We need a left robot hand for labs and service companies that already run robot arms. They do their own repairs, so a technician with hand tools must be able to change a broken finger within an hour. It has to use tools and handles made for people: each finger closes on its own and curls round what it holds, and the thumb both swings across the palm and bends. Plan on 1,000 a year, out of some 4,000 hands in the whole family (right hands and touch-sensing versions are separate jobs). It's a premium product, so cost comes after strength and repair.

Keep it under 195 mm from mounting face to longest fingertip, 90 mm across the palm without the thumb, and 500 g without its stand. It should pinch with 15 N between the thumb and the index or middle finger, carry 20 kg on four hooked fingers, and close empty in under a second. If the power goes, it mustn't drop anything. Fingers will get knocked from behind and must survive that. Use is indoors and dry, with some dust.

Supply is 24 V, at most 43 W, with RS-485 on the same cable, which ends in an angled four-pin M8 plug (IEC 61076-2-104). Our arm adapter has four M3 screws on a 31 mm circle and a hole for a 2.5 mm dowel on that circle, 22° from one screw. Between jobs the hand gets shown on a table, so it also needs a display stand that fits a 200 mm square shelf, with the cable led out tidily.

## Design

**What the loads ask of each joint**

The pinch sizes the drives. If the tip curls along with the knuckle, a fingertip force has more leverage than the finger's length suggests. On the middle finger the pad sits 33 mm past a joint that is itself 37 mm from the knuckle, and the tip turns 1.12 times as far as the knuckle. The lever is 37 + 33 + 1.12 × 33 = 107 mm, so 15 N needs 1.6 N m. The 20 kg is 49 N per finger. Hooked about 30 mm from the knuckle, that is 1.5 N m, but only to hold, not to move.

Four fingers that close alone and a thumb with two motions make six drives. A motor at every one of the eleven joints would add five, at about 17 g each, to a hand that I already estimate at 450 g. A 31 mm gearmotor also won't go between the little finger's joints, which are 29 mm apart. So the outer joints are coupled by struts.

**Getting a drive under each knuckle**

The knuckles are 18.5 to 19.8 mm apart, which keeps the palm at about 79 mm. A 12 mm coreless gearmotor, 36 mm long, fits in line with each finger. My first thought is a lead screw pulling a crank. With an 8 mm crank, 81° of travel takes 10.4 mm of stroke. Motor, thrust bearing, stroke and a 6 mm nut come to 56 mm, before any link. The ring finger has 50 mm between its knuckle and the wall that carries the frame, so the screw loses.

A worm lies beside its wheel instead of ahead of it, and the motor then ends 46 mm below the knuckle. It also answers the power cut, as long as nothing shakes the load. A single-start worm of module 0.8 on a 9.2 mm pitch diameter has a lead angle of 5°, which I estimate locks down to a friction of about 0.07. A spur drive would need a brake at each axis. The price is efficiency, about 0.38:

- Finger: 6 mN m × 64 × 0.7 × 20 × 0.38 = 2.0 N m, against 1.6.
- Thumb bend: 4.2 mN m × 76 × 0.7 × 17 × 0.38 = 1.4 N m. The pad's lever is about 52 + 2 × 17 = 86 mm, so it needs 1.3.
- Thumb swing: 3.6 mN m through the same ratios gives 1.2 N m, against an estimated 1.1.

These are peaks. The finger drives hold only 0.68 N m without end, so a motor closes the grip and is then cut, and the worm keeps it. At 2.0 N m the wheel's 8 mm radius puts 250 N along the worm. A 4 × 9 × 4 mm thrust ball bearing with a static rating of 640 N takes that, backed by a threaded bronze seat that also sets the end play.

All six axes use the same worm, of hardened 420 stainless, turned and ground. The wheels are hobbed sectors of aluminium bronze, lapped in with their worms.

**A finger that pulls hard and folds when hit**

A worm that can't be driven back would break a finger knocked from behind. So the sector turns freely on the knuckle pin, and its flat only pushes a dog on the finger's back wall. From the palm's side the finger is rigid; from behind it folds away. A torsion spring in the middle joint opens the tip and, through the strut, the whole finger.

The strut runs inside the hollow segment from a pin in the knuckle to one in the tip, and crosses the line between the pivots, which makes the tip curl. I estimate 255 N in it at worst. Over a 2 mm pin and a 5.2 mm bush that is 25 MPa, fine for greased phosphor bronze, which usually takes about 40 MPa in slow motion.

Segments and tip cores are milled from 6061; knuckles and struts from the stronger 7075. Silicone is moulded onto primed cores with three cross holes, so the grip doesn't hang on adhesion alone.

**The thumb**

The thumb carries its bend motor in its first segment and climbs round a sector fixed in the carrier. The carrier swings 90° on an upright shaft, driven by a motor lying across the heel. That motor's bore leaves 0.9 mm of the wall behind it, in the path of the fingers' load, so a 5 mm buttress runs past it on the back.

Strut and motor lead leave the thumb at its root, where they need cover. A five-fold neoprene bellows, 0.8 mm thick, closes it. The lead is gripped on each side of both joints, with 40 mm free over the bend and 35 mm over the swing.

**Frame, skin and stand**

The load goes from knuckles to chassis to heel block to wrist, all screwed, with dowels at the two lower joints. At 1,000 a year I mill these pieces and turn the wrist. Knuckles and tip cores would be the first to get dies if the volume doubled.

The two covers are moulded in PC-ABS, 1.5 mm thick, but 1 mm under the palm's rubber, and thinning to 1.2 mm in the arches at the knuckles, and drafted along their pull. The stand is printed in PETG. Six crush ribs grip the wrist's 38 mm spigot, and the arm dowel drops into a fork so that the hand can't turn. The M8 inlet is soldered in at an angle that points the plug along the stand's cable groove.

A round board in the wrist holds the fuse and surge protection. The main board lies under the back cover, and every motor has its own lead, numbered because the six plugs are alike. Each axis homes on a metal stop 2° past its open end, and grip force is read from motor current.

**Building it and changing a finger**

Each finger is built complete with worm, motor and knuckle, then held to the chassis by two M2 screws. To change one, the technician takes out four cover screws, two board screws, three palm-cover screws and those two: eleven in all. The palm cover comes off over the straightened thumb with the bellows on it.

**Check against the brief**

- Length: met. 160 mm above the palm's base plus 14 mm of wrist is 174 mm, of 195 mm allowed.
- Palm width: met, 79 mm of 90 mm.
- Mass: to be weighed. I budget 383 g for the hand and 125 g for the stand, but I now estimate nearer 450 g for the hand. That is under 500 g and over my own budget, because the drives are sized for the full pinch.
- Pinch of 15 N: met on paper by the fingers with the present worm. The thumb has under a tenth in hand on both axes, so it must be tested.
- 20 kg on four fingers: met only on a still arm, and if they share it evenly, at 1.5 N m each against drives built for 2.0. The motors are cut once the grip is closed, so a shaking arm can bring the load down with the power on too. That waits for the finer worm named under power cut. Uneven sharing is to be tested.
- Tools and handles: the motions are there, with a motor for each finger and two for the thumb, but the handle sizes that the hand can close on have to be worked out.
- Closing time: 81° at 130°/s is 0.62 s, and the thumb's 90° at 148°/s is 0.61 s, against one second. Met without load with the present worm; starting and stopping to be tested.
- Power cut: missed. The worms hold a load at rest, to be tested with worn, greased teeth, but a shaking arm can bring the friction below 0.07 and 20 kg down, so the worm needs a finer lead, proven on a shaking arm; that costs efficiency and makes the teeth smaller, and the gearing has to be worked out again for the pinch, the closing time and the strength of the teeth. None of the four changes that this list already calls for (worm, current limit, gaiters and stand) is in the model below yet, and each of them holds up its release.
- Knocks: the fingers fold, to be tested. The thumb doesn't give either way, which is a weak spot: the knock that its teeth and pins survive has to be worked out before release, and if that is too little, its drive needs a slipping coupling.
- Supply: met for 24 V and RS-485, not yet for power. The controller holds the motors to 1.8 A, or 43 W, so all six can't push at their peak together. That leaves nothing for the electronics' 0.3 W or for error in sensing the current, so the limit must be set lower.
- M8 cable: met. The inlet is the matching four-pin male, rated 30 V and 4 A against 24 V and 1.8 A.
- Arm adapter: four M3 threads and the 2.5 mm dowel sit on a 31 mm circle. They fit if the adapter's hole lies 22° anticlockwise from a screw, seen from the hand, which I have to ask the buyer. But the plug hangs 22 mm below the wrist's face and its cable leaves sideways, so the room for both is to be checked.
- Finger change within an hour: to be tested. A worn rubber tip means changing its core too.
- Dust: the finger joints are open, and as a finger closes some sector teeth come out ahead of their hood. Dust stays an open point: wear of the greased teeth and bushes has to be tested in it, and joints that fail need seals. Nor should anybody put a fingertip at those teeth. That guard is missed: each hood needs a neoprene gaiter that stretches over the teeth as the finger closes, and unhooks for a finger change. It has to lie slack on the open finger, which only a 10 N mm spring holds there, and whether the teeth catch it is to be tested.
- Stand: 146 mm over its corners, so it fits the shelf, and the 3.5 mm cable leaves by a 5 mm groove under the base, but a safe footing is missed. It is for showing only: 5.6 N of weight × 44 mm ÷ 208 mm means that about 1 N sideways at the fingertip tips it. It needs a steel weight in a wider base, still within the shelf's 200 mm, and a fastening for the hand, which now only rests between the crush ribs. All of this has to be worked out for the push of a visitor's hand.
- Cost: not costed. Milling isn't the cheapest route for every piece.

design.py (build123d, millimetres) builds the pieces and their assembly, and ends with product, the parts list, where each made piece names the folder of its shop programs. Its other words: bodies: what moves as one, the first standing still; joins: how the copies of a body hold; joints: a tree, each at 0 in the pose drawn; after: joints that move first; stops: copies that meet at the end of a range; loops: pins that close a linkage; couples: gears, screws, belts and cables; followers: pushed along until they touch; springs: their two ends; cables: drawn only; order: each copy with the way it comes from, and how far; show: about six seconds of the product at work; along: threaded on before the wire is fixed; slings: cloth or cord fast to two bodies; bends: pressed aside as the other moves; carries: the load of its use; yearly: how many are made in a year; spec: the ratings, loads, sizes and flows of such a product; turn: leaves its place by turning; drives: what moves each axis; tools: tool points with their payload; harnesses: wires and cables with their ends, holds and runs, cut to length. Part 1 of 3:

FILE: design.py
"""Left dexterous hand, six motors and eleven joints, on its display stand."""
import functools
import math
from bisect import bisect
from itertools import accumulate

from build123d import *


# ---- Stand
STAND_R, STAND_TURN = 73, 3  # corner radius of the octagon; its turn against the hand
STAND_Z, RIM_Z, APEX_Z = 2, 3.5, 30  # underside, top of the rim, where the facets would meet
COLLAR_D, COLLAR_Z, COLLAR_FLARE = 44.5, 43, 4
SLOT_W, SLOT_Z, SLOT_ANGLE = 13, 26, 202.5
STAND_PLAY, WELL_D, RIB_R, RIB_COUNT, RIB_GRIP = 0.4, 38.4, 1.2, 6, 0.04  # crush ribs grip the wrist's spigot
CABLE_D, GROOVE_W, GROOVE_ANGLE = 3.5, 5, 127  # cable way under the base
PINCH_R, PINCH_L, PINCH_W, PINCH_Z = 48, 8, 2.9, 4.6
FOOT_D, FOOT_H, FOOT_R = 10, 3, 56

# ---- Wrist; its z = 0 is the palm's base
PALM_Z = 47.5
WRIST_D, WRIST_H, SPIGOT_D, WRIST_L = 40, 6, 38, 14
POCKET_D, POCKET_H, RELIEF_D, RELIEF_H, RECESS_D, PANEL_T = 25.6, 5.5, 15.4, 8, 24.6, 2
ARM_PCD, ARM_DEPTH, DOWEL_D, DOWEL_L, DOWEL_SEAT, DOWEL_ANGLE = 31, 5.5, 2.5, 6, 3.5, 22  # arm adapter face: four M3 and a dowel
DOWEL_TIGHT, DOWEL_SLIP = DOWEL_D - 0.02, DOWEL_D + 0.02
HEEL_PCD, HEEL_SEAT, FRAME_SCREW_L, HEEL_DOWELS = 31, -4.1, 8, (-22, 202)  # four M2.5 screws and two dowels up into the heel block
INLET_D, INLET_HOLE, INLET_L, INLET_FLANGE, NUT_FLATS, NUT_T = 8, 8.2, 11, 11, 11, 2.5  # M8 x 1 connector to IEC 61076-2-104
PLUG_D, PLUG_GRIP, PLUG_DROP, PLUG_REACH = 9.6, 5, 13, 18  # its angled cable plug
CONTACT_D, CONTACTS = 1, [(-1.7, 0.5), (-1.08, -1.45), (1.7, 0.5), (1.08, -1.45)]  # they key the plug, whose cable leaves along their +y
INLET_TURN = GROOVE_ANGLE + STAND_TURN - 90  # the inlet is soldered in so turned, and points the plug into the stand's groove
WRIST_BOARD_D, WRIST_BOARD_SCREWS, BOARD_T = 25, [(-9.7, 0), (9.7, 0)], 1

# ---- Fingers: knuckle x, y, z; cupping; fan; knuckle to middle joint; middle joint to tip
FINGERS = {
    "Index": (-29.8, 2, 81.5, 7, -5.5, 32, 37),
    "Middle": (-10.6, 4.5, 85.5, 1.5, -1, 37, 41),
    "Ring": (9.2, 4.5, 84, -3.5, 3.5, 35, 39),
    "Little": (27.7, 2, 79, -9, 8, 29, 31),
}
FINGER_RANGE, TIP_RANGE, FINGER_REST, DRIVE_PITCH = 81, 93, 12, -14  # travel; lean of the open finger and of its motor toward the palm
OVERRUN = 2  # each axis homes against a stop so many degrees past its range
PROXIMAL_BASE, PROXIMAL_TOP, PROXIMAL_CORNER = (14.2, 15.2), (13, 13.4), 4
EAR_R, EAR_FOOT, LOWER_FORK, UPPER_FORK, FORK_LEAD = 3.9, (-8, -11), 10.8, 9.6, 0.5
ARCH_Z, BACK_WALL_Z, FORK_DEPTH, NOTCH_DEPTH = 11.8, 5, 7, 9
TUNNEL, TUNNEL_STEP, TUNNEL_R, DOG_W, STRUT_NOTCH = 10, 18, 2.6, 5.4, 5.8
HUB_W, HUB_R, LOBE_R, TIP_SLOT, SLOT_ROOF, TIP_COLLAR, TONGUE_Y, TONGUE_Z, TONGUE_FLARE = 9.2, 6.4, 2.1, 5.4, 3.9, 10, -3.4, 5.5, 2
TIP_ROOT = [(-7, -6.3, 6.3, -6.5, 6.5, 3), (2, -6.3, 6.3, -6.6, 6.4, 3), (TIP_COLLAR, -6.2, 6.2, -6.9, 5.8, 2.7)]
TIP_DOME, TIP_HOLLOW, TIP_CURL = 9, 0.8, 0.19  # how far the tip curves toward the palm, by its length
STEM_W, LONG_STEM, SHORT_STEM = 6.6, (-4.6, 31, 2.2), (-3.6, 24, 2.2)  # core inside the rubber
ANCHOR_D, STEM_ANCHORS, PAD_ANCHORS = 2.5, (0.3, 0.6, 0.9), [(0.6, z) for z in (8, 12, 16)]  # cross holes that the rubber fills

# ---- Pivots and coupling struts; pins are (radius, angle from the back toward the tip)
PIN_D, PIN_PLAY, HEAD_D, HEAD_H, HEAD_SEAT, PIVOT_SCREW_D, PIVOT_SCREW_L, PIN_THREAD = 3, 0.03, 5, 0.5, 5.2, 1.6, 3, 3.6
KNUCKLE_PIN, MIDDLE_PIN, THUMB_PIN, SWING_PIN = 12.9, 11.9, 16.2, 25.4
BUSH_D, BUSH_BORE, BUSH_L, BUSH_PROUD, PRESS = 4.5, 3.02, 1.1, 0.1, 0.03  # pressing closes the bore by 0.015
FLANGE_D, FLANGE_SEAT, FLANGE_T, WORM_BUSH_L, LEAD_IN = 5.6, 5.8, 0.4, 1.7, 0.3
LINK_PIN_D, LINK_PRESS, LINK_LEAD_IN, LINK_SEAT, STRUT_PIN_L, KNOCK_OUT_D = 2, 0.02, 0.2, 1.9, 9.2, 1.5
KEEPER, KEEPER_L = (-1.5, -6.4), 1.5  # the head of this screw lies over the end of the strut's foot pin
STUD_L, STUD_HEAD_D, STUD_HEAD_H, STUD_HEAD_SEAT, STUD_BOSS_R = 3.3, 2.4, 0.4, 2.6, 2.6  # at the thumb strut's foot
STRUT_W, EYE_R, STRUT_BLEND, STRUT_FORK, STRUT_FORK_L = 5.2, 2.3, 3, 2.7, 3
SHANK_FOOT, SHANK_HEAD = (-1.2, 1.6), (-1.9, 0.2)  # back and palm edge of the shank at each end
EYE_BUSH_D, EYE_BUSH_BORE = 3, 2.02  # pressing closes the bore by 0.01
STRUT_FOOT, STRUT_HEAD = (5.8, 208), (5.3, -56)  # the tip curls 91 degrees for the knuckle's 81
WIRE_D, COIL_R, COIL_PITCH, COIL_TURNS, SPRING_PRELOAD = 0.5, 2.5, 0.51, 9, 140
LEG_ANGLE, UPPER_LEG, LOWER_LEG, KNEE_R, TOE, LEG_X, LEG_HOLE, LEG_SPOT = 51, 7, 9, 1.3, 3, 2.25, 0.8, 1.2
ARBOR_D, ARBOR_BORE, ARBOR_L = 4.1, 3.1, 5  # sleeve inside the spring

# ---- Worm drive, with the same worm at all six axes: wheel on x, worm along z behind it, motor below. All
MODULE, SHIFT, ADDENDUM, BACKLASH, PRESSURE_ANGLE = 0.8, 0.25, 0.9, 0.05, 25
RIM_CHAMFER, KEY_FLAT = 0.7, 2.6
WORM_PD, WORM_L, WORM_NECK, JOURNAL_D, JOURNAL_PLAY, END_PLAY = 9.2, 6, 7, 4, 0.03, 0.03
WORM_COLLAR, STEM_D, HEX_FLATS, HEX_PLAY, HEX_DRILL, HEX_L = 5, JOURNAL_D - 0.01, 2.5, 0.03, 2.55, 3.5
LEAD, LEAD_ANGLE, HOB_R = math.pi * MODULE, math.degrees(math.atan(MODULE / WORM_PD)), WORM_PD / 2 + SHIFT * MODULE
CHAMBER_D, CHAMBER_Z, CASE_TOP, CASE_CORNER, HUMP_R, SLEEVE_R, SLEEVE_TOP, SLEEVE_END = 11.1, 3.7, 5.6, 3.5, 6.4, 6.85, -6, -18
BEARING_D, BEARING_W, BEARING_Z, RACE_T = 9, 4, -4.2, 1.2  # thrust ball bearing F4-9M
SEAT_D, SEAT_PITCH, SEAT_PILOT, SEAT_T, SPANNER_R, SPANNER_D = 12, 0.5, 1, 2.2, 3.6, 1.2  # the threaded seat behind it
PILOT_D, SEAT_BORE, NEST_D = SEAT_D - SEAT_PITCH - JOURNAL_PLAY, round(STEM_D + JOURNAL_PLAY, 2), BEARING_D + 0.1
SEAT_Z, THRUST_Z = BEARING_Z - BEARING_W, CHAMBER_Z - FLANGE_T - END_PLAY
MOTOR_Z, WORM_TAIL, PILOT_END, TAP_END = SEAT_Z - SEAT_T, SEAT_Z - SEAT_T + 0.3, SEAT_Z + SEAT_PILOT + 0.4, SEAT_Z + 0.5
MOTOR_D, MOTOR_BORE, BORE_END, GEARHEAD_L, MOTOR_FLAT = 12, 12.02, MOTOR_Z + 0.2, 15, 5.5
MOTOR_L = {"Gearmotor": 36, "Thumb gearmotor": 31, "Swing gearmotor": 29}
LOCK_Z, SET_SCREW_D, SET_SCREW_L = -15.6, 2.5, 3
LOCK_BOSS_Y, LOCK_BOSS_Z = 21.3, -13.2  # the fingers' set screws are reached from the back
YOKE_W, YOKE_R, YOKE_SLOT, YOKE_EDGE = 10.4, 4.3, 6.4, 1
NOSE_Y, NOSE_Z, NOSE_R, KEEL_Y, KEEL_Z = -6.9, -9.5, 3, -3.2, -10.6
SLOT_FLOOR, PIT_Y, PIT_FLOOR, THUMB_FLOOR = -8.2, (-2.2, 6.1), -9.6, -8.7  # the slot for the strut, deeper where the wheel runs
TAB_FRONT, TAB_BACK, TAB_END, TAB_SCREWS, TAB_HEAD, TAB_WELL = 2.8, 5.8, -29.7, (-21.5, -27), -0.3, 4.6


class Gear:
    """A worm wheel: its teeth, those that its sector keeps, its width, the depth of its throat, the radius of its hub, and where it lies across the yoke."""

    def __init__(self, teeth, kept, width, throat, hub, x):
        self.teeth, self.kept, self.width, self.hub, self.x = teeth, kept, width, hub, x
        self.pitch, self.radius, self.face = 360 / teeth, MODULE * teeth / 2, x + width / 2
        self.tip, self.shoulder = self.radius + (SHIFT + ADDENDUM) * MODULE, self.radius + (SHIFT - 1.5) * MODULE
        self.rim, self.centres = self.tip + throat, self.radius + HOB_R
        self.wall, self.slot_back = self.centres - 6.2, self.centres - 3.8  # the back of the yoke's slot, beside the wheel and behind it


FINGER_GEAR, THUMB_GEAR = Gear(20, 7, 5, 0.35, KEY_FLAT, -0.6), Gear(17, 8, 4, 0.2, 4.2, -1.1)
HUB_X = YOKE_SLOT / 2 - 0.1

# ---- Thumb; the housing's z runs along its shell and +y is the thumb's back
SWING_X, SWING_Y, SWING_WHEEL_Z, THUMB_Z, THUMB_OFFSET, THUMB_LINK = -18, -14, 16, 27.5, 14, 52
THUMB_HEADING, THUMB_RISE, THUMB_TIP_BEND = 41, 39, 42
SWING_RANGE, THUMB_RANGE = [-39, 51], [-26, 33]
THUMB_JOINT_Y = 8
THUMB_JOINT_Z = math.sqrt(THUMB_LINK ** 2 - THUMB_JOINT_Y ** 2)
THUMB_ROWS = [(17.5, -8.5, 8.5, -1.6, 17.1, (2.6, 3.9), 8), (32, -8.6, 8.6, -1.6, 16.8, (2.4, 3.9), 8), (45, -8.6, 8.6, -1, 16.9, (2.5, 3.6), 8), (57, -8.5, 8.5, -0.5, 16.6, (3.2, 3.4), 8)]
THUMB_FORK, THUMB_FORK_Z, THUMB_EAR_R, THUMB_WINDOW, THUMB_WINDOW_Z = 14.2, 45.6, 4.2, 9.6, 38
THUMB_FORK_Y, THUMB_SEAM_Z, PLATE_W, PLATE_Z = 13.8, 50.4, 7.2, (42.4, 47.4)
CAVITY_Z, CAVITY_Y, HATCH_Y, HATCH_Z, CASE_TILT, CASE_FRONT = 27, (0.3, 15.6), 10.5, 29, 5.3, -0.4
TIE_W, TIE_BLEND = 5, 2.2  # the tie across the hatch joins gear case and shell on the palm's side
THUMB_STRUT_FOOT, THUMB_STRUT_HEAD, BLADE_X, SADDLE_Y, THUMB_TONGUE, THUMB_EYE_R = (5.5, 145), (5.5, -3), (5.3, 6.9), 8.5, 3.8, 2
SADDLE_BLEND, TONGUE_BLEND, TONGUE_ROOT = 5, 1.3, 46.2  # the thumb strut's blade and tongue run into its plate without a notch
THUMB_TIP_ROWS = [(-7, -8.6, 8.6, -9.2, 6.9, 2.9), (25.5, -7.8, 7.8, -5.4, 8.6, 2.2)]
THUMB_HUB_W, THUMB_HUB_R, THUMB_TIP_SLOT, PAD_Y, PAD_Z = 13.8, 3.8, 4.2, 4.2, 5
THUMB_DOME, PAD_KEY_W, PAD_KEY_Y = 14, 8.4, -3
CARRIER_LEFT, CARRIER_RIGHT, CARRIER_HUB, CARRIER_Z, CARRIER_ROOT, PRONG_R = (-9, -7), (5.4, 7.2), 4.2, (-6.5, 6.5), -7.5, 4.4
GROMMET_D, GROMMET_BORE, GROMMET_L, GROMMET_SEAT, CARRIER_SEAT, LEAD_WAY_Z = 3.5, 2, 3.5, 3.3, (-9.5, 1.5), 30  # grips of the thumb motor's lead

# ---- Frame inside the palm. All
HEEL_FOOT_R, HEEL_FOOT_H, WALL_Y, WALL_X, WALL_TOP = 18, 4, (-0.7, 4.5), 13, 33.6
SPINE_Y = (-7.5, -2.5)
BUTTRESS_Y, BUTTRESS_Z = 9.5, (10.3, 28)  # on the wall's back, between the standoffs
LUG_R, LUG_T, LUG_Z = 4, 2, (11.5, 34.5)  # wheel and carrier have 0.2 of end play between the flanges of the lugs' bushes
CHASSIS_FRONT, LAP_X, LAP_Z, LAP_SCREWS, LAP_DOWELS, SEAT_W = -5.2, -7, 23.1, [(-3.5, 25.8), (4.8, 25.8), (10, 30.7)], [(-4.4, 31), (10.3, 25.8)], 10.5
POST_L, BOARD_X, BOARD_HOLES, COVER_POSTS = 13, 0.3, [(0, 30.7), (-2.3, 57), (-20.4, 57), (15.9, 57)], [(-9.5, 7.5), (9.5, 7.5)]
BOARD_POSTS, SHARED_POSTS = ([(BOARD_X + x, z) for x, z in holes] for holes in (BOARD_HOLES[:2], BOARD_HOLES[2:]))
PALM_SCREWS, PALM_SCREW_L, PALM_SCREW_WELL, INSERT_D, INSERT_L = [(-19.9, 62), (15.3, 49.9), (4.9, 31.4)], 8, 4.2, 3, 3
PALM_PROPS, PROP_D, INSERT_BOSS_D = [(-19, 55), (-5, 60), (12, 57), (-2, 49)], 2, 5.4  # the props pass the grip on the palm into the chassis
BOARD_Y = WALL_Y[1] + POST_L
BOARD_NOTCHES = [corner for a, b in ((12.6, 1), (-5.6, -17.1)) for corner in ((a, 60.3, 1), (a, 55, 1), (b, 55, 1), (b, 60.3, 1))]  # 1 mm clear of the ring and middle motors
BOARD_OUTLINE = [(-14.5, 11.5, 1), (-7, 11.5, 1), (-7, 15, 1), (7, 15, 1), (7, 11.5, 1), (14.5, 11.5, 1), (14.5, 41, 1), (20, 41, 1), (20, 60.3, 2), *BOARD_NOTCHES, (-23.7, 60.3, 2), (-23.7, 41, 1), (-14.5, 41, 1)]
SOCKET_X, SOCKET_Z, SOCKET_PITCH, PIGTAIL_Y = 11.3, 16.4, 9.9, 7.8
SOCKETS = {name: (s * SOCKET_X, SOCKET_Z + k * SOCKET_PITCH) for s, names in ((-1, ("Thumb", "Index", "Middle")), (1, ("Swing", "Ring", "Little"))) for k, name in enumerate(names)}
MOTOR_PINS = [("{}_M2", "black"), ("{}_M1", "red"), ("GND", "blue"), ("+3V3", "orange"), ("{}_B", "green"), ("{}_A", "yellow")]

# ---- Palm skin: z, x from and to, y from and to, fullness of back and front
PARTING_SLOPE, COVER_WALL, PAD_SINK, PAD_PROUD, BOSS_D, BOSS_WELL, BOSS_FLOOR = 0.08, 1.5, 0.5, 0.3, 6.8, 4.4, 1.3
PALM_ROWS = [(*row, PARTING_SLOPE * row[0]) for row in [
    (0, -20.6, 20.6, -20.6, 20.6, (2, 2)),
    (4, -23.4, 22.8, -20.7, 21.7, (2.3, 2.1)),
    (9, -25.8, 24.7, -20.6, 22.8, (2.7, 2.3)),
    (17, -29.2, 26.6, -20.1, 23.3, (3, 2.5)),
    (29, -33.8, 29, -18.8, 23.5, (3.3, 2.5)),
    (42, -36.4, 31.4, -16.5, 23.7, (4, 2.55)),
    (55, -38, 33.9, -13.6, 24, (4.8, 2.8)),
    (65, -39.4, 36, -11, 24.3, (4.8, 2.8)),
    (75, -40.4, 37.6, -8.4, 24.6, (4.8, 2.8)),
    (86, -40.8, 38.4, -5.4, 24.6, (4.8, 2.8))]]
# Above BAND_Z each cover runs out into four arches, with a valley between each two: collars under the knuckles in front, hoods over the worm cases behind.
BAND_Z, SADDLES_Z, ARCH_WALL, SIDE_POINTS, SKIN_DRAFT = {-1: 64, 1: 69}, (75.5, 76.8, 73), 1.2, 11, 2
CRESTS_X = {-1: (-28, -10.2, 8.4, 25.3), 1: (-31.6, -11.3, 9.2, 29)}
VALLEYS_X = {-1: (-19.9, -1.1, 17.3), 1: (-21.4, -1.1, 19.1)}
ARCH = {-1: [(0, 0), (0.16, 0.03), (0.2, 0.35), (0.26, 0.72), (0.58, 0.97)], 1: [(0, 0), (0.1, 0.01), (0.12, 0.3), (0.14, 0.92), (0.46, 1)]}  # shares of the way from valley to crest: across, and out
# Rows of arches, from the knuckles: y and z of the crests; y of the valleys and their height over the saddles; height of the palm's two edges, and their fullness; how steep the flanks have become
ARCH_ROWS = {
    -1: [(-10.5, -12, -11, -5, -13.5, 2.1, 0.7), (-9.9, -8.6, -5.5, -3, -10, 2, 0.88), (-9.7, -4.5, 0, -1.2, -6, 1.9, 1), (-9.4, 1, 5.5, 0.4, -2, 1.8, 1.1), (-9, 6, 6, 9, 3, 1.8, 1.1)],
    1: [(20.4, -9, 18, -4, -9, 3.8, 0.5), (21.6, -3, 14.5, -1.8, -5, 3.6, 0.87), (22.2, 2.3, 12, -1.1, -2.5, 3.7, 0.93), (17, 4.6, 9.5, -0.7, -1.2, 3.8, 0.96), (11.5, 5.6, 7, -0.4, -0.6, 3.5, 0.99),
        (8.6, 8.4, 4, -0.1, -0.2, 2.8, 1.02), (1, 10.6, 0.5, 0.3, 0.6, 2.8, 1.06)]}
RIM_DROP, RIM_SLOPE, FINGER_PLAY, NOSE_PLAY = 4.8, 0.34, 0.4, 0.25  # the collars' rims lie just under the folded fingers
PAD_TOP = [(34, 64), (23, 65), (16.5, 66.5), (9.5, 69), (2, 70.3), (-7, 70.8), (-16, 69.8), (-22, 68.2), (-28, 66.8), (-40, 65)]
PAD_BOTTOM, PAD_EDGE_Y = 1.7, -4.5

# ---- Bellows: the rim of its flange and the foot of its wall on the palm, as (z, degrees round from the front toward the thumb's side)
BOOT_RIM = [(2, 40), (2, 8), (4.5, -2), (23, -2.4), (40, 6.5), (51, 31), (57, 55), (56, 76), (45, 87), (29, 88), (13, 88), (3.5, 74)]
BOOT_FOOT = [(4.6, 39), (4.8, 16), (10, 5), (23, 5.5), (38, 16), (48, 35), (53, 55), (51.5, 72), (42.5, 81), (29, 82), (15, 81), (7, 66)]
BOOT_BULGE = [6.3, 5, 2.6, 1.4, 0.4, -0.8, -1.2, -1.2, -0.8, 0.4, 2.9, 5.6]
BOOT_RIB = [0.7, 1.5, 1.9, 2, 2, 2.2, 2.8, 3.5, 3.6, 3.1, 1.5, 0.3]  # deepest behind the thumb, where opposing it draws out 17 mm
NECK_BEAD, NECK_STRETCH = 0.6, 0.3  # the neck is moulded under size, and its bead lies in a groove round the thumb
BOOT_RIBS, BOOT_WALL, ELBOW, ELBOW_Z, BOOT_NECK = 5, 0.8, (11.6, -4.8, 19.4), 17.5, (28.8, 32)

UPRIGHT = Plane((0, 0, 0), x_dir=(0, 0, 1), z_dir=(0, 1, 0))
CUT, KEEP = Mode.SUBTRACT, Mode.INTERSECT
TAP_DRILL = {1.6: 1.25, 2: 1.6, 2.5: 2.05, 3: 2.5}


# ================================================================ Sketch and feature helpers
def polar(r, angle, about=(0, 0)):
    return about[0] + r * math.cos(math.radians(angle)), about[1] + r * math.sin(math.radians(angle))


def closed(runs):
    """A face from runs of one point (a corner) or three (an arc), joined by straight lines."""
    edges = []
    for run, after in zip(runs, runs[1:] + runs[:1]):
        if len(run) == 3:
            edges.append(Edge.make_three_point_arc(*run))
        if (after[0] - run[-1]).length > 1e-6:
            edges.append(Edge.make_line(run[-1], after[0]))
    return Face(Wire(edges))


def outline(*corners):
    """A polygon; a third number rounds that corner."""
    points, runs = [Vector(c[0], c[1]) for c in corners], []
    for k, (corner, p) in enumerate(zip(corners, points)):
        if len(corner) == 2:
            runs.append([p])
            continue
        a, b = (points[k - 1] - p).normalized(), (points[(k + 1) % len(points)] - p).normalized()
        half, r = math.acos(a.dot(b)) / 2, corner[2]
        runs.append([p + a * (r / math.tan(half)), p + (a + b).normalized() * (r / math.sin(half) - r), p + b * (r / math.tan(half))])
    return closed(runs)


def belt(*circles):
    """The outline of a belt laid anticlockwise round circles (u, v, r); it passes outside one of negative radius."""
    normals = []
    for a, b in zip(circles, circles[1:] + circles[:1]):
        normals.append(math.degrees(math.atan2(b[1] - a[1], b[0] - a[0]) - math.acos((a[2] - b[2]) / math.dist(a[:2], b[:2]))))
    runs = []
    for k, (u, v, r) in enumerate(circles):
        wrap = (normals[k] - normals[k - 1]) % 360 - 360 * (r < 0)
        runs.append([Vector(*polar(r, normals[k - 1] + wrap * t, (u, v))) for t in ((0, 0.5, 1) if r else (0,))])
    return closed(runs)


def rect(u0, u1, v0, v1, r=None):
    return outline(*[(u, v, r) if r else (u, v) for u, v in ((u0, v0), (u1, v0), (u1, v1), (u0, v1))])


def disc(r, at=(0, 0)):
    return Face(Wire.make_circle(r, Plane((*at, 0))))


def side(sketch, x0, x1, mode=Mode.ADD):
    """Extrudes a (y, z) sketch along x."""
    extrude(Plane.YZ.offset(x0) * sketch, x1 - x0, dir=(1, 0, 0), mode=mode)


def front(sketch, y0, y1, mode=Mode.ADD):
    """Extrudes an (x, z) sketch along y."""
    extrude(Plane.XZ.offset(-y0) * sketch, y1 - y0, dir=(0, 1, 0), mode=mode)


def plan(sketch, z0, z1, mode=Mode.ADD):
    """Extrudes an (x, y) sketch along z."""
    extrude(Plane.XY.offset(min(z0, z1)) * sketch, abs(z1 - z0), dir=(0, 0, 1), mode=mode)


def turned(*profile, mode=Mode.ADD):
    """Revolves a (radius, z) profile about z."""
    revolve(Plane.XZ * outline(*profile), Axis.Z, mode=mode)


def bore(d, start, end, end_d=None):
    """A round hole between two points; with end_d, a countersink or lead-in."""
    way = Vector(end) - Vector(start)
    plane = Plane(start, z_dir=way)
    add(Solid.make_cylinder(d / 2, way.length, plane) if end_d is None else Solid.make_cone(d / 2, end_d / 2, way.length, plane), mode=CUT)


def cross_hole(d, y, z, x0=-12, x1=12):
    bore(d, (x0, y, z), (x1, y, z))


def pivot_seat(length, y, z):
    """The hole of a pivot pin, with a sunk seat for the screw head on each side."""
    cross_hole(PIN_D, y, z)
    for s in (-1, 1):
        cross_hole(HEAD_SEAT, y, z, s * length / 2, s * 12)


def fork_lead_in(width, z, way):
    """Chamfers the inner edges at the tips of a fork that opens along z."""
    half = width / 2
    front(outline((-half, z - way * FORK_LEAD), (half, z - way * FORK_LEAD), (half + 2 * FORK_LEAD, z + way * FORK_LEAD), (-half - 2 * FORK_LEAD, z + way * FORK_LEAD)), -10, 20, CUT)


def spot(place, *point):
    return tuple((place * Pos(*point)).position)


def heading(place, *way):
    return tuple(Vector(spot(place, *way)) - place.position)


# ================================================================ Sculpted bodies
def section(x, y0, y1, z0, z1, n, mid, slope, side):
    """The outline across X at x: y0 to y1 wide at height mid, z0 to z1 high. n: 2 an ellipse, 3 full, 6 nearly square; (above, below) if they differ. Both halves lean in from mid by slope, the draft."""
    y, half, edges = (y0 + y1) / 2, (y1 - y0) / 2, []
    for high, power in zip((z1 - mid, z0 - mid), n if isinstance(n, tuple) else (n, n)):
        if abs(high) < 1e-6:
            edges.append(Edge.make_line((x, y1, mid), (x, y0, mid)))
            continue
        lean = min(slope * abs(high), 0.6 * half)
        turns = [k * math.pi / 400 for k in range(401)]
        rise = [abs(math.sin(t)) ** (2 / power) if 0 < k < 400 else 0 for k, t in enumerate(turns)]
        fine = [Vector(x, y + (half - lean * r) * math.copysign(abs(math.cos(t)) ** (2 / power), math.cos(t)), mid + high * r) for t, r in zip(turns, rise)]
        run = [0, *accumulate((b - a).length for a, b in zip(fine, fine[1:]))]
        spots = [(bisect(run, s := run[-1] * k / 12) - 1, s) for k in range(1, 12)]
        points = [fine[0], *(fine[i] + (fine[i + 1] - fine[i]) * ((s - run[i]) / (run[i + 1] - run[i])) for i, s in spots), fine[-1]]
        ways = [Vector(0, -lean, way * high).normalized() * (run[-1] / 12) for way in (1, -1)]
        edges.append(Edge.make_spline(points, ways, parameters=list(range(13)), scale=False))
    return Wire([edges[side < 0], Edge.make_line((x, y0, mid), (x, y1, mid))] if side else edges)


def rounded(s, depth, how):
    """Rows that close the end s over depth: a "dome", a barrel about "y" or "z" (which narrows at its tip, for draft), or "flat" with an edge of that radius."""
    x, y0, y1, z0, z1, n, mid = s
    y, out = (y0 + y1) / 2, []
    for f in (0.12, 0.2, 0.3, 0.4, 0.5, 0.6, 0.7, 0.8, 0.87, 0.93, 0.97, 0.99, 1):
        fy, fz = {"dome": (f, f), "y": (1, f), "z": (f, 1 - (1 - f) ** 4 * 1.3), "flat": (1, 1)}[how]
        edge = abs(depth) * (1 - f) * (how == "flat")
        out.append((x + depth * (1 - math.sqrt(1 - f * f)), y + (y0 - y) * fy + edge, y + (y1 - y) * fy - edge, mid + (z0 - mid) * fz + edge, mid + (z1 - mid) * fz - edge, n, mid))
    return out


def even(rows):
    """Rows at even steps, on curves that pass through the given ones and never overshoot them: a loft through uneven sections bulges."""
    flat = [(*r[:5], *(r[5] if isinstance(r[5], tuple) else (r[5], r[5])), r[6]) for r in rows]
    steps = [math.hypot(b[0] - a[0], max(abs(v - u) for u, v in zip(a[1:5], b[1:5]))) for a, b in zip(flat, flat[1:])]
    rates = [[(v - u) / h for u, v in zip(a, b)] for a, b, h in zip(flat, flat[1:], steps)]
    slopes = [rates[0], *([2 * p * q / (p + q) if p * q > 0 else 0 for p, q in zip(a, b)] for a, b in zip(rates, rates[1:])), rates[-1]]
    out, count = [], min(max(round(sum(steps) / 15), 20), 40)
    for i in range(count):
        s, k = i * sum(steps) / (count - 1), 0
        while k < len(steps) - 1 and s > steps[k]:
            s, k = s - steps[k], k + 1
        t, h = s / steps[k], steps[k]
        r = [(1 + 2 * t) * (1 - t) ** 2 * a + t * (1 - t) ** 2 * h * p + t * t * (3 - 2 * t) * b + t * t * (t - 1) * h * q for a, b, p, q in zip(flat[k], flat[k + 1], slopes[k], slopes[k + 1])]
        out.append((*r[:5], (r[5], r[6]), r[7]))
    return out


def laid(rows, wall, start, end, past):
    rows = [(*r[:5], r[5] if len(r) > 5 else 2.5, r[6] if len(r) > 6 else (r[3] + r[4]) / 2) for r in rows]
    if wall:
        slope = lambda k, i: (rows[min(k + 1, len(rows) - 1)][i] - rows[max(k - 1, 0)][i]) / (rows[min(k + 1, len(rows) - 1)][0] - rows[max(k - 1, 0)][0])
        rows = [(r[0], *(r[i] + wall * math.hypot(1, slope(k, i)) * (1 if i % 2 else -1) for i in range(1, 5)), *r[5:]) for k, r in enumerate(rows)]
    for way, how in ((1, start), (-1, end)):
        first, rest = (rows[0], rows[1:]) if way > 0 else (rows[-1], rows[-2::-1])
        first = (first[0] + way * (wall if how else -past * bool(wall)), *first[1:])
        rows = ((rounded(first, way * max(how[0] - wall, 1), how[1]) if how else [first]) + rest)[::way]
    return even(rows)


def body(rows, wall=0.0, start=None, end=None, side=0, past=1.0, draft=1.5, at=Plane.XY):
    """A smooth solid along X through rows (x, y0, y1, z0, z1, n, mid); n and mid may be left off; mid = z0 (a flat bottom) is for solid bodies with square or dome ends only.
    start, end: (depth, "dome", "y", "z" or "flat") closes that end inside the first or last x, round or with an edge radius, and the next row lies further in than depth; None cuts it square and leaves it open.
    With wall: the room inside, which runs past an open end. side: 1 or -1 gives only what lies above or below mid; a room then reaches 1 past it, so that a half shell is the one less the other. at: where X, Y and Z lie."""
    rows = [(*r[:6], r[6] - side * bool(wall)) for r in laid(rows, wall, start, end, past)]
    near = [(rows[max(k - 1, 0)], rows[min(k + 1, len(rows) - 1)]) for k in range(len(rows))]
    steep = [min(math.hypot(1, max(abs(b[1] - a[1]), abs(b[2] - a[2])) / (b[0] - a[0])), 4) for a, b in near]
    return Solid.make_loft([at * section(*r, math.tan(math.radians(draft)) * s, side) for r, s in zip(rows, steep)])


# ================================================================ Where the axes lie, from the palm's base
KNUCKLE = {name: Pos(*f[:3]) * Rot(Z=f[3]) * Rot(Y=f[4]) for name, f in FINGERS.items()}
LINK = {name: f[5] for name, f in FINGERS.items()}
PROXIMAL = {name: KNUCKLE[name] * Rot(X=FINGER_REST) for name in FINGERS}
DISTAL = {name: PROXIMAL[name] * Pos(Z=LINK[name]) for name in FINGERS}
CARRIER = Pos(SWING_X, SWING_Y, THUMB_Z) * Rot(Z=-THUMB_HEADING)
THUMB_LEAN = 90 - THUMB_RISE - math.degrees(math.asin(THUMB_JOINT_Y / THUMB_LINK))
THUMB = CARRIER * Pos(Y=-THUMB_OFFSET) * Rot(X=THUMB_LEAN) * Rot(Z=180)
THUMB_TIP = THUMB * Pos(0, THUMB_JOINT_Y, THUMB_JOINT_Z) * Rot(X=THUMB_TIP_BEND)
ALONG_X, ALONG_Y = Location(Plane.YZ), Rot(X=-90)
DRIVE = {name: KNUCKLE[name] * Rot(X=DRIVE_PITCH) for name in FINGERS}
DRIVE |= {"Thumb": THUMB * Rot(X=CASE_TILT) * Rot(Y=180), "Swing": Pos(SWING_X, SWING_Y, SWING_WHEEL_Z) * Rot(Y=-90)}
GEARS = dict.fromkeys(FINGERS, FINGER_GEAR) | {"Thumb": THUMB_GEAR, "Swing": THUMB_GEAR}
WORM_AXIS = {name: DRIVE[name] * Pos({"Thumb": -g.x, "Swing": 0}.get(name, g.x), g.centres) * Rot(Z=0 if name in FINGERS else 180) for name, g in GEARS.items()}  # the set screw lies toward +y
WHEEL = {name: PROXIMAL[name] * Pos(X=FINGER_GEAR.x) * ALONG_X for name in FINGERS}
WHEEL |= {"Thumb": CARRIER * Location(Plane((-THUMB_GEAR.x, -THUMB_OFFSET, 0), x_dir=(0, 0, -1), z_dir=(1, 0, 0))), "Swing": CARRIER * Pos(Z=SWING_WHEEL_Z - THUMB_Z) * Rot(Z=180)}
MOTORS = dict.fromkeys(FINGERS, "Gearmotor") | {"Thumb": "Thumb gearmotor", "Swing": "Swing gearmotor"}
FOOT_PIN = polar(STRUT_FOOT[0], STRUT_FOOT[1] + FINGER_REST - DRIVE_PITCH)
THUMB_STUD = polar(THUMB_STRUT_FOOT[0], 180 - THUMB_STRUT_FOOT[1] + THUMB_LEAN, (-THUMB_OFFSET, 0))
THUMB_STUD_X = BLADE_X[1] + 0.1 - STUD_L + LINK_SEAT
KEY_RELIEF, KEY_CORNER = 2, polar(0.9, -45, (-THUMB_GEAR.face, KEY_FLAT - THUMB_OFFSET))  # a hole in the carrier clears the sector's edge
THUMB_TIP_PIN = polar(THUMB_STRUT_HEAD[0], THUMB_STRUT_HEAD[1] - THUMB_TIP_BEND)
COIL_L = COIL_PITCH * (COIL_TURNS + LEG_ANGLE / 360)
KNEE = polar(LOWER_LEG, -90 - LEG_ANGLE, polar(COIL_R, -LEG_ANGLE))
TOE_Y = KNEE[0] - KNEE_R * (1 - math.cos(math.radians(LEG_ANGLE)))


def worm_place(name):
    """The worm, turned so that its groove takes a tooth of the wheel."""
    _, y, z = heading(DRIVE[name].inverse() * WHEEL[name], 1, 0, 0)
    return WORM_AXIS[name] * Rot(Z=(-90 if name in FINGERS else 90) - math.degrees(math.atan2(z, y)) * GEARS[name].teeth)


# ================================================================ Stand and wrist
def make_stand():
    r, seat = COLLAR_D / 2, PALM_Z - WRIST_H
    ridge = lambda radius: APEX_Z - (APEX_Z - RIM_Z) * radius / STAND_R
    with BuildPart() as stand:
        for z, radius in ((STAND_Z, STAND_R - 0.6), (STAND_Z + 0.6, STAND_R), (RIM_Z, STAND_R), (ridge(r - 2), r - 2)):
            with BuildSketch(Plane.XY.offset(z)):
                RegularPolygon(radius, 8)
        loft(ruled=True)
        # collar, flared into the facets
        turned((0, 10), (r + 6, 10), (r + 6, ridge(r + 6) - 1.6), (r, ridge(r) - 0.4, COLLAR_FLARE), (r, COLLAR_Z - 0.4), (r - 0.4, COLLAR_Z), (0, COLLAR_Z))
        # seat for the wrist and well for the plug
        ring, well, face = (WRIST_D + STAND_PLAY) / 2, WELL_D / 2, PALM_Z - WRIST_L
        turned((0, 0), (well, 0), (well, seat), (ring, seat), (ring, COLLAR_Z - 0.4), (ring + 0.4, COLLAR_Z), (0, COLLAR_Z), mode=CUT)
        rib = Solid.revolve(Plane.XZ * outline((0, face - 1.5), (RIB_R, face), (RIB_R, seat - 1), (RIB_R - 0.4, seat - 0.1), (0, seat - 0.1)), 360, Axis.Z)
        with PolarLocations(SPIGOT_D / 2 - RIB_GRIP + RIB_R, RIB_COUNT, SLOT_ANGLE + 180 / RIB_COUNT):
            add(rib)
        # a fork takes the wrist's dowel, so that the hand can't turn
        plan(Rot(Z=DOWEL_ANGLE - STAND_TURN) * rect(ARM_PCD / 2 - 1.5, well + 1, -3.5, 3.5, 1), STAND_Z, face - 0.4)
        plan(Rot(Z=DOWEL_ANGLE - STAND_TURN) * rect(0, ARM_PCD / 2 + 1.5, -DOWEL_D / 2 - 0.1, DOWEL_D / 2 + 0.1), face - 4, face, CUT)
        extrude(Rot(Z=SLOT_ANGLE) * (Plane.YZ * rect(-SLOT_W / 2, SLOT_W / 2, SLOT_Z, COLLAR_Z + SLOT_W, SLOT_W / 2)), r + 3, mode=CUT)
        half = GROOVE_W / 2
        extrude(Rot(Z=GROOVE_ANGLE) * (Plane.XZ * outline((0, 0), (STAND_R, 0), (STAND_R, 4), (62, 4), (52, 6.8), (44, 7), (34, 13), (22, 17.5), (0, 17.5))), half, both=True, mode=CUT)
        # two cheeks keep the cable in its groove
        for s in (-1, 1):
            cheek = outline((s * half, STAND_Z), (s * PINCH_W / 2, STAND_Z + 1.1), (s * PINCH_W / 2, 7.5), (s * (half + 1), 7.5), (s * (half + 1), STAND_Z))
            extrude(Rot(Z=GROOVE_ANGLE) * (Plane.YZ.offset(PINCH_R) * cheek), PINCH_L / 2, both=True)
        with PolarLocations(FOOT_R, 4):
            Cylinder((FOOT_D + STAND_PLAY) / 2, 2 * FOOT_H, mode=CUT)
    return stand.part


def dowel_hole(d, mouth, way, depth):
    """Reamed, with a lead-in; the drill goes a little further."""
    mouth, way = Vector(mouth), Vector(way)
    bore(d, mouth, mouth + way * depth)
    bore(DOWEL_D - 0.2, mouth, mouth + way * (depth + 0.6))
    bore(d + 2 * LEAD_IN, mouth, mouth + way * LEAD_IN, d)


def make_wrist():
    r, s, c, panel, hole = WRIST_D / 2, SPIGOT_D / 2, 0.4, -RELIEF_H - PANEL_T, INLET_HOLE / 2
    with BuildPart() as wrist:
        turned((RECESS_D / 2 + c, -WRIST_L), (s - c, -WRIST_L), (s, c - WRIST_L), (s, -WRIST_H), (r, -WRIST_H), (r, -c), (r - c, 0), (POCKET_D / 2 + c, 0), (POCKET_D / 2, -c),
               (POCKET_D / 2, -POCKET_H), (RELIEF_D / 2, -POCKET_H), (RELIEF_D / 2, -RELIEF_H), (hole, -RELIEF_H), (hole, panel), (RECESS_D / 2, panel), (RECESS_D / 2, c - WRIST_L))
        for k in range(4):
            x, y = polar(ARM_PCD / 2, 90 * k)
            bore(3, (x, y, -WRIST_L), (x, y, ARM_DEPTH - WRIST_L))
            bore(TAP_DRILL[3], (x, y, -WRIST_L), (x, y, ARM_DEPTH + 1.5 - WRIST_L))
            x, y = polar(HEEL_PCD / 2, 45 + 90 * k)
            bore(2.7, (x, y, -WRIST_L), (x, y, 0))
            bore(4.8, (x, y, -WRIST_L), (x, y, HEEL_SEAT))
        dowel_hole(DOWEL_TIGHT, (*polar(ARM_PCD / 2, DOWEL_ANGLE), -WRIST_L), (0, 0, 1), DOWEL_SEAT)
        for angle in HEEL_DOWELS:
            dowel_hole(DOWEL_TIGHT, (*polar(HEEL_PCD / 2, angle), 0), (0, 0, -1), DOWEL_SEAT)
        for x, y in WRIST_BOARD_SCREWS:
            bore(2, (x, y, -WRIST_L), (x, y, 0))
        plan(belt((-6, PIGTAIL_Y, 2.6), (6, PIGTAIL_Y, 2.6)), -RELIEF_H, -POCKET_H, CUT)  # clears the pigtail's solder joints
    return wrist.part


# ================================================================ Worm drive
def gear_case_bores(axis, lock_depth):
    """Bush seat, worm chamber, pilot and thread of the thrust seat, and the motor's bore, all in line; the set screw's hole across."""
    for d, z in ((BUSH_D, CASE_TOP + 1), (CHAMBER_D, CHAMBER_Z), (SEAT_D - SEAT_PITCH, PILOT_END), (SEAT_D, TAP_END), (MOTOR_BORE, BORE_END)):
        bore(d, spot(axis, 0, 0, z), spot(axis, 0, 0, MOTOR_Z - 30))
    bore(SET_SCREW_D, spot(axis, 0, 0, LOCK_Z), spot(axis, 0, lock_depth, LOCK_Z))


def case_plan(gear, radius, front_y):
    """The yoke's flats, running by two hollows into a barrel of that radius round the worm."""
    w, blend = YOKE_W / 2, 4.2
    right, left = ((x, gear.centres - math.sqrt((radius + blend) ** 2 - (x - gear.x) ** 2) - 0.2, -blend) for x in (w + blend, -w - blend))
    return belt((w, front_y, 0), right, (gear.x, gear.centres, radius), left, (-w, front_y, 0))


def wheel_slot(gear, floor, up):
    """The yoke's slot, open toward +z or -z."""
    half = YOKE_SLOT / 2
    for right, depth in ((half, gear.wall), (gear.face + 0.2, gear.slot_back)):
        front(rect(-half, right, *sorted((up * floor, up * 10)), 1.6), NOSE_Y - 1, depth, CUT)


def bush_seats(width):
    """A bore through both cheeks, spot-faced for the flanges of the bushes."""
    cross_hole(BUSH_D, 0, 0)
    for s in (-1, 1):
        cross_hole(FLANGE_SEAT, 0, 0, s * (width / 2 + BUSH_PROUD - FLANGE_T), s * 12)


def make_knuckle():
    g, w = FINGER_GEAR, YOKE_W / 2
    back = g.centres + SLEEVE_R + 0.2
    with BuildPart() as knuckle:
        # yoke and hump, with a U-shaped nose and a rounded rim
        plan(case_plan(g, HUMP_R, NOSE_Y - 1), NOSE_Z, CASE_TOP + 1)
        front(rect(-8, 8, KEEL_Z, 0) - rect(-w, w, NOSE_Z, 10, NOSE_R), NOSE_Y - 1, KEEL_Y, CUT)
        side(belt((0, 0, YOKE_R), (NOSE_Y + NOSE_R, -6, NOSE_R), (NOSE_Y, KEEL_Z, 0), (back, KEEL_Z, 0), (back - CASE_CORNER, CASE_TOP - CASE_CORNER, CASE_CORNER), (5, CASE_TOP - 3, 3)), -10, 10, KEEP)
        fillet(knuckle.faces().sort_by(Axis.Y)[0].edges().sort_by(Axis.Z)[0], YOKE_EDGE)
        # keel, motor sleeve and tab
        plan(case_plan(g, SLEEVE_R, KEEL_Y), KEEL_Z, SLEEVE_TOP)
        plan(case_plan(g, SLEEVE_R, TAB_FRONT), SLEEVE_END, KEEL_Z)
        plan(rect(-w, w, TAB_FRONT, TAB_BACK), TAB_END, SLEEVE_END)
        plan(belt((g.x, g.centres, SLEEVE_R - 0.02), (g.x, LOCK_BOSS_Y - 2.5, 2.5)), SLEEVE_END, LOCK_BOSS_Z)
        wheel_slot(g, SLOT_FLOOR, 1)
        plan(rect(-YOKE_SLOT / 2, g.face + 0.2, *PIT_Y, 1.6), PIT_FLOOR, 0, CUT)
        gear_case_bores(Pos(g.x, g.centres), 10)
        bush_seats(YOKE_W)
        # the strut's pin bears in both cheeks, shut in between the floor of its hole and the keeper screw's head
        cross_hole(LINK_PIN_D, *FOOT_PIN, w - HEAD_H - STRUT_PIN_L, w)
        cross_hole(KNOCK_OUT_D, *FOOT_PIN)  # the reamer's pilot hole runs through
        cross_hole(HEAD_SEAT, *KEEPER, w - HEAD_H, w)
        cross_hole(PIVOT_SCREW_D, *KEEPER, 0, w)
        for z in TAB_SCREWS:
            bore(2, (0, TAB_FRONT, z), (0, TAB_BACK, z))
    return knuckle.part


def hexagon(flats):
    return outline(*[polar(flats / math.sqrt(3), 60 * k) for k in range(6)])


def make_worm():
    tip, root, neck, journal = WORM_PD / 2 + MODULE, WORM_PD / 2 - 1.25 * MODULE, WORM_NECK / 2, (PIN_D - PIN_PLAY) / 2
    half_gap = lambda r: LEAD / 4 + (r - WORM_PD / 2) * math.tan(math.radians(PRESSURE_ANGLE))
    gap = Plane.XZ * outline((root, -half_gap(root)), (tip + 0.1, -half_gap(tip + 0.1)), (tip + 0.1, half_gap(tip + 0.1)), (root, half_gap(root)))
    one_turn = Solid.sweep(gap, Wire([Edge.make_helix(LEAD, LEAD, WORM_PD / 2)]), is_frenet=True)
    with BuildPart() as worm:
        Cylinder(tip, WORM_L, rotation=(0, 0, 45))
        for k in range(-2, 2):
            add(Pos(Z=k * LEAD) * one_turn, mode=CUT)
        stem, tail = STEM_D / 2, WORM_TAIL
        turned((0, tail), (stem - 0.2, tail), (stem, tail + 0.2), (stem, BEARING_Z), (neck, BEARING_Z), (neck, 0), (WORM_COLLAR / 2, 0), (WORM_COLLAR / 2, THRUST_Z), (journal, THRUST_Z),
               (journal, CASE_TOP - 0.4), (journal - 0.3, CASE_TOP - 0.1), (0, CASE_TOP - 0.1))
        # the motor's shaft floats in a hexagon socket, and takes no thrust
        plan(hexagon(HEX_FLATS + HEX_PLAY), tail, tail + HEX_L, CUT)
        bore(HEX_DRILL, (0, 0, tail), (0, 0, tail + HEX_L + 1))
        bore(HEX_FLATS + 2 * LEAD_IN, (0, 0, tail), (0, 0, tail + LEAD_IN), HEX_FLATS)
    return worm.part


def make_thrust_seat():
    """Backs the thrust bearing, guides the worm and stops the motor. A pin spanner runs it in snug and 20 degrees back, which sets the end play; thread locker keeps it there."""
    r, pilot, hole, nest = SEAT_D / 2, PILOT_D / 2, SEAT_BORE / 2, NEST_D / 2
    with BuildPart() as seat:
        turned((hole, -SEAT_T), (r, -SEAT_T), (r, pilot - r), (pilot, 0), (pilot, SEAT_PILOT - 0.2), (pilot - 0.2, SEAT_PILOT), (nest, SEAT_PILOT), (nest, 0), (hole, 0))
        for s in (-1, 1):
            bore(SPANNER_D, (s * SPANNER_R, 0, -SEAT_T), (s * SPANNER_R, 0, 0))
    return seat.part


def sector_outline(gear, heel):
    """What is left of the hobbed wheel: its teeth, so many degrees of heel behind the last one, a smooth hub, and the flat whose long end closes the joint."""
    first, last = (0.5 - gear.kept) * gear.pitch, 0.5 * gear.pitch
    on_flat = lambda r: math.degrees(math.asin(KEY_FLAT / r))
    arc = lambda r, a, b: [Vector(*polar(r, t)) for t in (a, (a + b) / 2, b)]
    runs = [arc(gear.radius + 2, first, last), arc(gear.shoulder, last, on_flat(gear.shoulder)), arc(gear.hub, 180 - on_flat(gear.hub), 360 + first - heel)]
    return closed(runs + [arc(gear.shoulder, first - heel, first)] if heel else runs)


def tooth_form(z):
    """Pressure angle and shift of the teeth at that distance from the wheel's middle, where they wrap round the worm."""
    wrap = math.hypot(HOB_R, z) / HOB_R
    return math.degrees(math.atan(math.tan(math.radians(PRESSURE_ANGLE)) / wrap)), (HOB_R * wrap - WORM_PD / 2) * wrap / MODULE


def tooth_gap(gear, z):
    angle, shift = tooth_form(z)
    base, root, far = gear.radius * math.cos(math.radians(angle)), gear.radius + (shift - 1.25) * MODULE, gear.rim + 0.25
    width = LEAD / 2 - 2 * shift * MODULE * math.tan(math.radians(angle)) + BACKLASH
    involute = lambda r: math.tan(math.acos(base / r)) - math.acos(base / r)
    twist = gear.pitch / 2 + math.degrees(z * math.tan(math.radians(LEAD_ANGLE)) / gear.radius)
    at = lambda r, s: Vector(*polar(r, twist + s * math.degrees(width / (2 * gear.radius) - involute(gear.radius) + involute(max(r, base)))), z)
    radii = (root, (root + far) / 2, far)
    return closed([[at(r, -1) for r in radii], [at(r, 1) for r in radii[::-1]]]).outer_wire()


def sector(gear, heel=0):
    """A throated worm wheel of aluminium bronze CuAl10Ni5Fe4, lapped in with its worm."""
    half, lip = gear.width / 2, math.sqrt((gear.centres - gear.tip) ** 2 - (gear.centres - gear.rim) ** 2)
    upper = [Vector(*p) for p in ((gear.rim, lip), (gear.rim, half - RIM_CHAMFER), (gear.rim - RIM_CHAMFER, half), (PIN_D / 2, half))]
    lower = [Vector(p.X, -p.Y) for p in upper]
    with BuildPart() as wheel:
        revolve(Plane.YZ * closed([[lower[0], Vector(gear.tip, 0), upper[0]], *([p] for p in upper[1:] + lower[:0:-1])]), Axis.Z)
        with PolarLocations(0, gear.kept + 1, -gear.kept * gear.pitch, (gear.kept + 1) * gear.pitch):
            add(Solid.make_loft([tooth_gap(gear, s * (half + 0.05)) for s in (-1, 0, 1)]), mode=CUT)
        plan(sector_outline(gear, heel), -gear.width, gear.width, KEEP)
    return wheel.part

def make_sector():
    """Turns freely on the knuckle pin. Its flat pushes the finger shut, but lets a knock fold it; its heel homes against the strut's foot."""
    g = FINGER_GEAR
    with BuildPart() as wheel:
        add(sector(g, g.pitch))
        plan(disc(EYE_R, polar(STRUT_FOOT[0], STRUT_FOOT[1] + OVERRUN)), -g.width, g.width, CUT)
        plan(disc(g.hub - 0.2) - disc(PIN_D / 2), g.width / 2, HUB_X - g.x)  # thrust face against the knuckle's cheek
    return wheel.part


def make_thumb_sector():
    """Its flat keys it to the carrier both ways."""
    return sector(THUMB_GEAR)


def flanged_bush(length):
    r = (BUSH_D + PRESS) / 2
    with BuildPart() as bush:
        turned((BUSH_BORE / 2, -FLANGE_T), (FLANGE_D / 2, -FLANGE_T), (FLANGE_D / 2, 0), (r, 0), (r, length - LEAD_IN), (r - LEAD_IN / 2, length), (BUSH_BORE / 2, length))
    return bush.part


def make_bush():
    return flanged_bush(BUSH_L)


def make_worm_bush():
    """Its flange takes the worm's thrust when the joint is driven or knocked the other way."""
    return flanged_bush(WORM_BUSH_L)


def make_eye_bush():
    """Pressed into each eye of a finger's strut, and greased."""
    r, hole, c = (EYE_BUSH_D + LINK_PRESS) / 2, EYE_BUSH_BORE / 2, LINK_LEAD_IN
    with BuildPart() as bush:
        turned((hole, 0), (r, 0), (r, STRUT_W - c), (r - c / 2, STRUT_W), (hole, STRUT_W))
    return bush.part


def make_arbor():
    return ring(ARBOR_BORE, ARBOR_D, ARBOR_L)


def pivot_pin(length):
    """A hardened barrel, tapped at both ends."""
    r, h = (PIN_D - PIN_PLAY) / 2, length / 2
    with BuildPart() as pin:
        turned((0, -h), (r - 0.1, -h), (r, 0.3 - h), (r, h - 0.3), (r - 0.1, h), (0, h))
        for s in (-1, 1):
            bore(PIVOT_SCREW_D, (0, 0, s * h), (0, 0, s * (h - PIN_THREAD)))
            bore(TAP_DRILL[PIVOT_SCREW_D], (0, 0, s * h), (0, 0, s * (h - PIN_THREAD - 0.9)))
    return pin.part


def make_knuckle_pin():
    return pivot_pin(KNUCKLE_PIN)


def make_middle_pin():
    return pivot_pin(MIDDLE_PIN)


def make_thumb_pin():
    return pivot_pin(THUMB_PIN)


def make_swing_shaft():
    return pivot_pin(SWING_PIN)


def link_pin(length):
    """The journal goes in first and carries the strut; the thicker seat behind it is the press fit."""
    journal, r, seat = (LINK_PIN_D - PIN_PLAY) / 2, (LINK_PIN_D + LINK_PRESS) / 2, length - LINK_SEAT
    with BuildPart() as pin:
        turned((0, 0), (journal - LINK_LEAD_IN, 0), (journal, LINK_LEAD_IN), (journal, seat), (r, seat), (r, length), (0, length))
    return pin.part


def make_strut_stud():
    with BuildPart() as stud:
        add(link_pin(STUD_L))
        plan(disc(STUD_HEAD_D / 2), STUD_L - STUD_HEAD_H, STUD_L)
    return stud.part


def make_strut_pin():
    return link_pin(STRUT_PIN_L)


# ================================================================ Fingers
def proximal(length):
    low, high = LOWER_FORK / 2, UPPER_FORK / 2
    with BuildPart() as link:
        for z, size in ((-EAR_R - 0.5, PROXIMAL_BASE), (length + EAR_R + 0.5, PROXIMAL_TOP)):
            with BuildSketch(Plane.XY.offset(z)):
                RectangleRounded(*size, PROXIMAL_CORNER)
        loft(ruled=True)
        side(belt((0, 0, EAR_R), (8, 5, 0), (8, length - 9, 0), (0, length, EAR_R), (EAR_FOOT[0], length + EAR_FOOT[1], 0), (-8, 12, 0)), -8, 8, KEEP)
        # forks, and the palm-side openings that let the finger fold
        front(rect(-low, low, -10, BACK_WALL_Z) - rect(-DOG_W / 2, DOG_W / 2, KEY_FLAT, 10), -9, 9, CUT)  # leaves the dog that the sector pushes
        front(rect(-low, low, -10, ARCH_Z, 4), -9, 0, CUT)
        front(rect(-high, high, length - FORK_DEPTH, length + 10), -9, 9, CUT)
        front(rect(-high, high, length - NOTCH_DEPTH, length + 10, 4.2), -9, 0, CUT)
        front(rect(-STRUT_NOTCH / 2, STRUT_NOTCH / 2, length - NOTCH_DEPTH, length), 0, 9, CUT)
        plan(rect(-low, low, -TUNNEL / 2, TUNNEL / 2, TUNNEL_R), -5, TUNNEL_STEP, CUT)
        plan(rect(-high, high, -TUNNEL / 2, TUNNEL / 2, TUNNEL_R), TUNNEL_STEP, length, CUT)
        fork_lead_in(LOWER_FORK, -EAR_R, -1)
        fork_lead_in(UPPER_FORK, length + EAR_R, 1)
        pivot_seat(KNUCKLE_PIN, 0, 0)
        pivot_seat(MIDDLE_PIN, 0, length)
        bore(LEG_HOLE, (-LEG_X, TOE_Y, length), (-LEG_X, TOE_Y, length - NOTCH_DEPTH - 3.5))  # seat of the spring's leg
        bore(LEG_SPOT, (-LEG_X, TOE_Y, length), (-LEG_X, TOE_Y, length - NOTCH_DEPTH))  # its spot face
    return link.part


def make_index_proximal():
    return proximal(LINK["Index"])


def make_middle_proximal():
    return proximal(LINK["Middle"])


def make_ring_proximal():
    return proximal(LINK["Ring"])


def make_little_proximal():
    return proximal(LINK["Little"])


def strut_ends(name):
    return polar(*STRUT_FOOT), polar(*STRUT_HEAD, (0, LINK[name]))


def strut(name):
    """Its shank is set back toward the head, where it passes the spring of the curled finger; the bronze bush shows in its forked foot."""
    length = math.dist(*strut_ends(name))
    neck = lambda x, way, v: (x + way * (math.sqrt((EYE_R + STRUT_BLEND) ** 2 - (abs(v) + STRUT_BLEND) ** 2) + 0.01), v + math.copysign(STRUT_BLEND, v), -STRUT_BLEND)
    with BuildPart() as bar:
        plan(belt((0, 0, EYE_R), neck(0, 1, SHANK_FOOT[0]), neck(length, -1, SHANK_HEAD[0]), (length, 0, EYE_R), neck(length, -1, SHANK_HEAD[1]), neck(0, 1, SHANK_FOOT[1])), -STRUT_W / 2, STRUT_W / 2)
        front(rect(-2 * EYE_R, STRUT_FORK_L, -STRUT_FORK / 2, STRUT_FORK / 2, 1.3), -STRUT_W, STRUT_W, CUT)
        for x in (0, length):
            bore(EYE_BUSH_D, (x, 0, -STRUT_W), (x, 0, STRUT_W))
    return bar.part


def strut_place(name):
    foot, head = strut_ends(name)
    return PROXIMAL[name] * Location(Plane((0, *foot), x_dir=(0, head[0] - foot[0], head[1] - foot[1]), z_dir=(1, 0, 0)))


def make_index_strut():
    return strut("Index")


def make_middle_strut():
    return strut("Middle")


def make_ring_strut():
    return strut("Ring")


def make_little_strut():
    return strut("Little")


def stem(end):
    """The core inside a fingertip. It is primed for silicone, which also locks itself through the cross holes."""
    with BuildPart() as part:
        side(belt((TONGUE_Y, TIP_COLLAR - 1, 0), (2.8, TIP_COLLAR - 1, 0), (2.8, TIP_COLLAR, 0), end, (TONGUE_Y, TIP_COLLAR + 3, 0)), -STEM_W / 2, STEM_W / 2)
        for y, z in stem_anchors(end):
            cross_hole(ANCHOR_D, y, z)
    return part.part


def stem_anchors(end):
    return [(end[0] * t, TIP_COLLAR + (end[1] - TIP_COLLAR) * t) for t in STEM_ANCHORS]


def tongue_outline(low):
    """The rubber runs down between the cheeks, whose corners are rounded."""
    half = TIP_SLOT / 2
    return outline((-half, low), (half, low), (half, TIP_COLLAR, TONGUE_FLARE), (8, TIP_COLLAR), (8, TIP_COLLAR + 1), (-8, TIP_COLLAR + 1), (-8, TIP_COLLAR), (-half, TIP_COLLAR, TONGUE_FLARE))


def tip_core(end):
    with BuildPart() as core:
        add(body(TIP_ROOT, draft=0, at=UPRIGHT))
        side(belt((0, 0, HUB_R), (*polar(*STRUT_HEAD), LOBE_R), (0, 0, HUB_R), (8, 12, 0), (-9, 12, 0)), -8, 8, KEEP)
        # flats for the proximal segment's ears; their shoulders stop the folded finger
        clear = belt((0, 0, EAR_R + 0.4), (8, -8, 0), (8, 0.5, 0)) + belt((0, 0, EAR_R), (*spot(Rot(Z=-TIP_RANGE), *EAR_FOOT, 0)[:2], 0), (-9, -8, 0), (8, -8, 0))
        side(clear, HUB_W / 2, 8, CUT)
        side(clear, -8, -HUB_W / 2, CUT)
        add(stem(end))
        # slot for spring and strut; round corners
        front(rect(-TIP_SLOT / 2, TIP_SLOT / 2, -10, SLOT_ROOF, 1.4), -8, 8, CUT)
        front(tongue_outline(0), -8, TONGUE_Y, CUT)
        bush_seats(HUB_W)
        cross_hole(LINK_PIN_D, *polar(*STRUT_HEAD))
        bore(LEG_HOLE, (LEG_X, COIL_R, 0), (LEG_X, COIL_R, UPPER_LEG + 0.5))  # seat of the spring's leg
    return core.part


def make_tip_core():
    return tip_core(LONG_STEM)


def make_little_tip_core():
    return tip_core(SHORT_STEM)


def domed(root, end, dome, hollow=0.0):
    """Rows that run in one sweep from the root row to the end row, and close over the last stretch; the palm's side is hollowed below the pad."""
    run, rows = end[0] - root[0], []
    stations = [(root[0] + (run - dome) * k / 5, 1) for k in range(5)] + [(end[0] - dome * (1 - math.sin(a)), math.cos(a) ** 0.85) for a in (math.radians(k * 8.6) for k in range(11))]
    for z, size in stations:
        t = (z - root[0]) / run
        half, y0, y1, n = (a + (b - a) * (0.35 * t + 0.65 * t * t) for a, b in zip(root[2:], end[2:]))
        y0 += hollow * math.sin(math.pi * min(1, (z - root[0]) / (run - dome))) ** 2
        rows.append((z, -half * size, half * size, (y0 + y1 - (y1 - y0) * size) / 2, (y0 + y1 + (y1 - y0) * size) / 2, n))
    return rows


def tip_rows(name):
    length = FINGERS[name][6]
    return domed(TIP_ROOT[-1], (length, -6.4, 6.4, -6.1 - TIP_CURL * length, 5.5 - TIP_CURL * length, 2.1), TIP_DOME, TIP_HOLLOW)
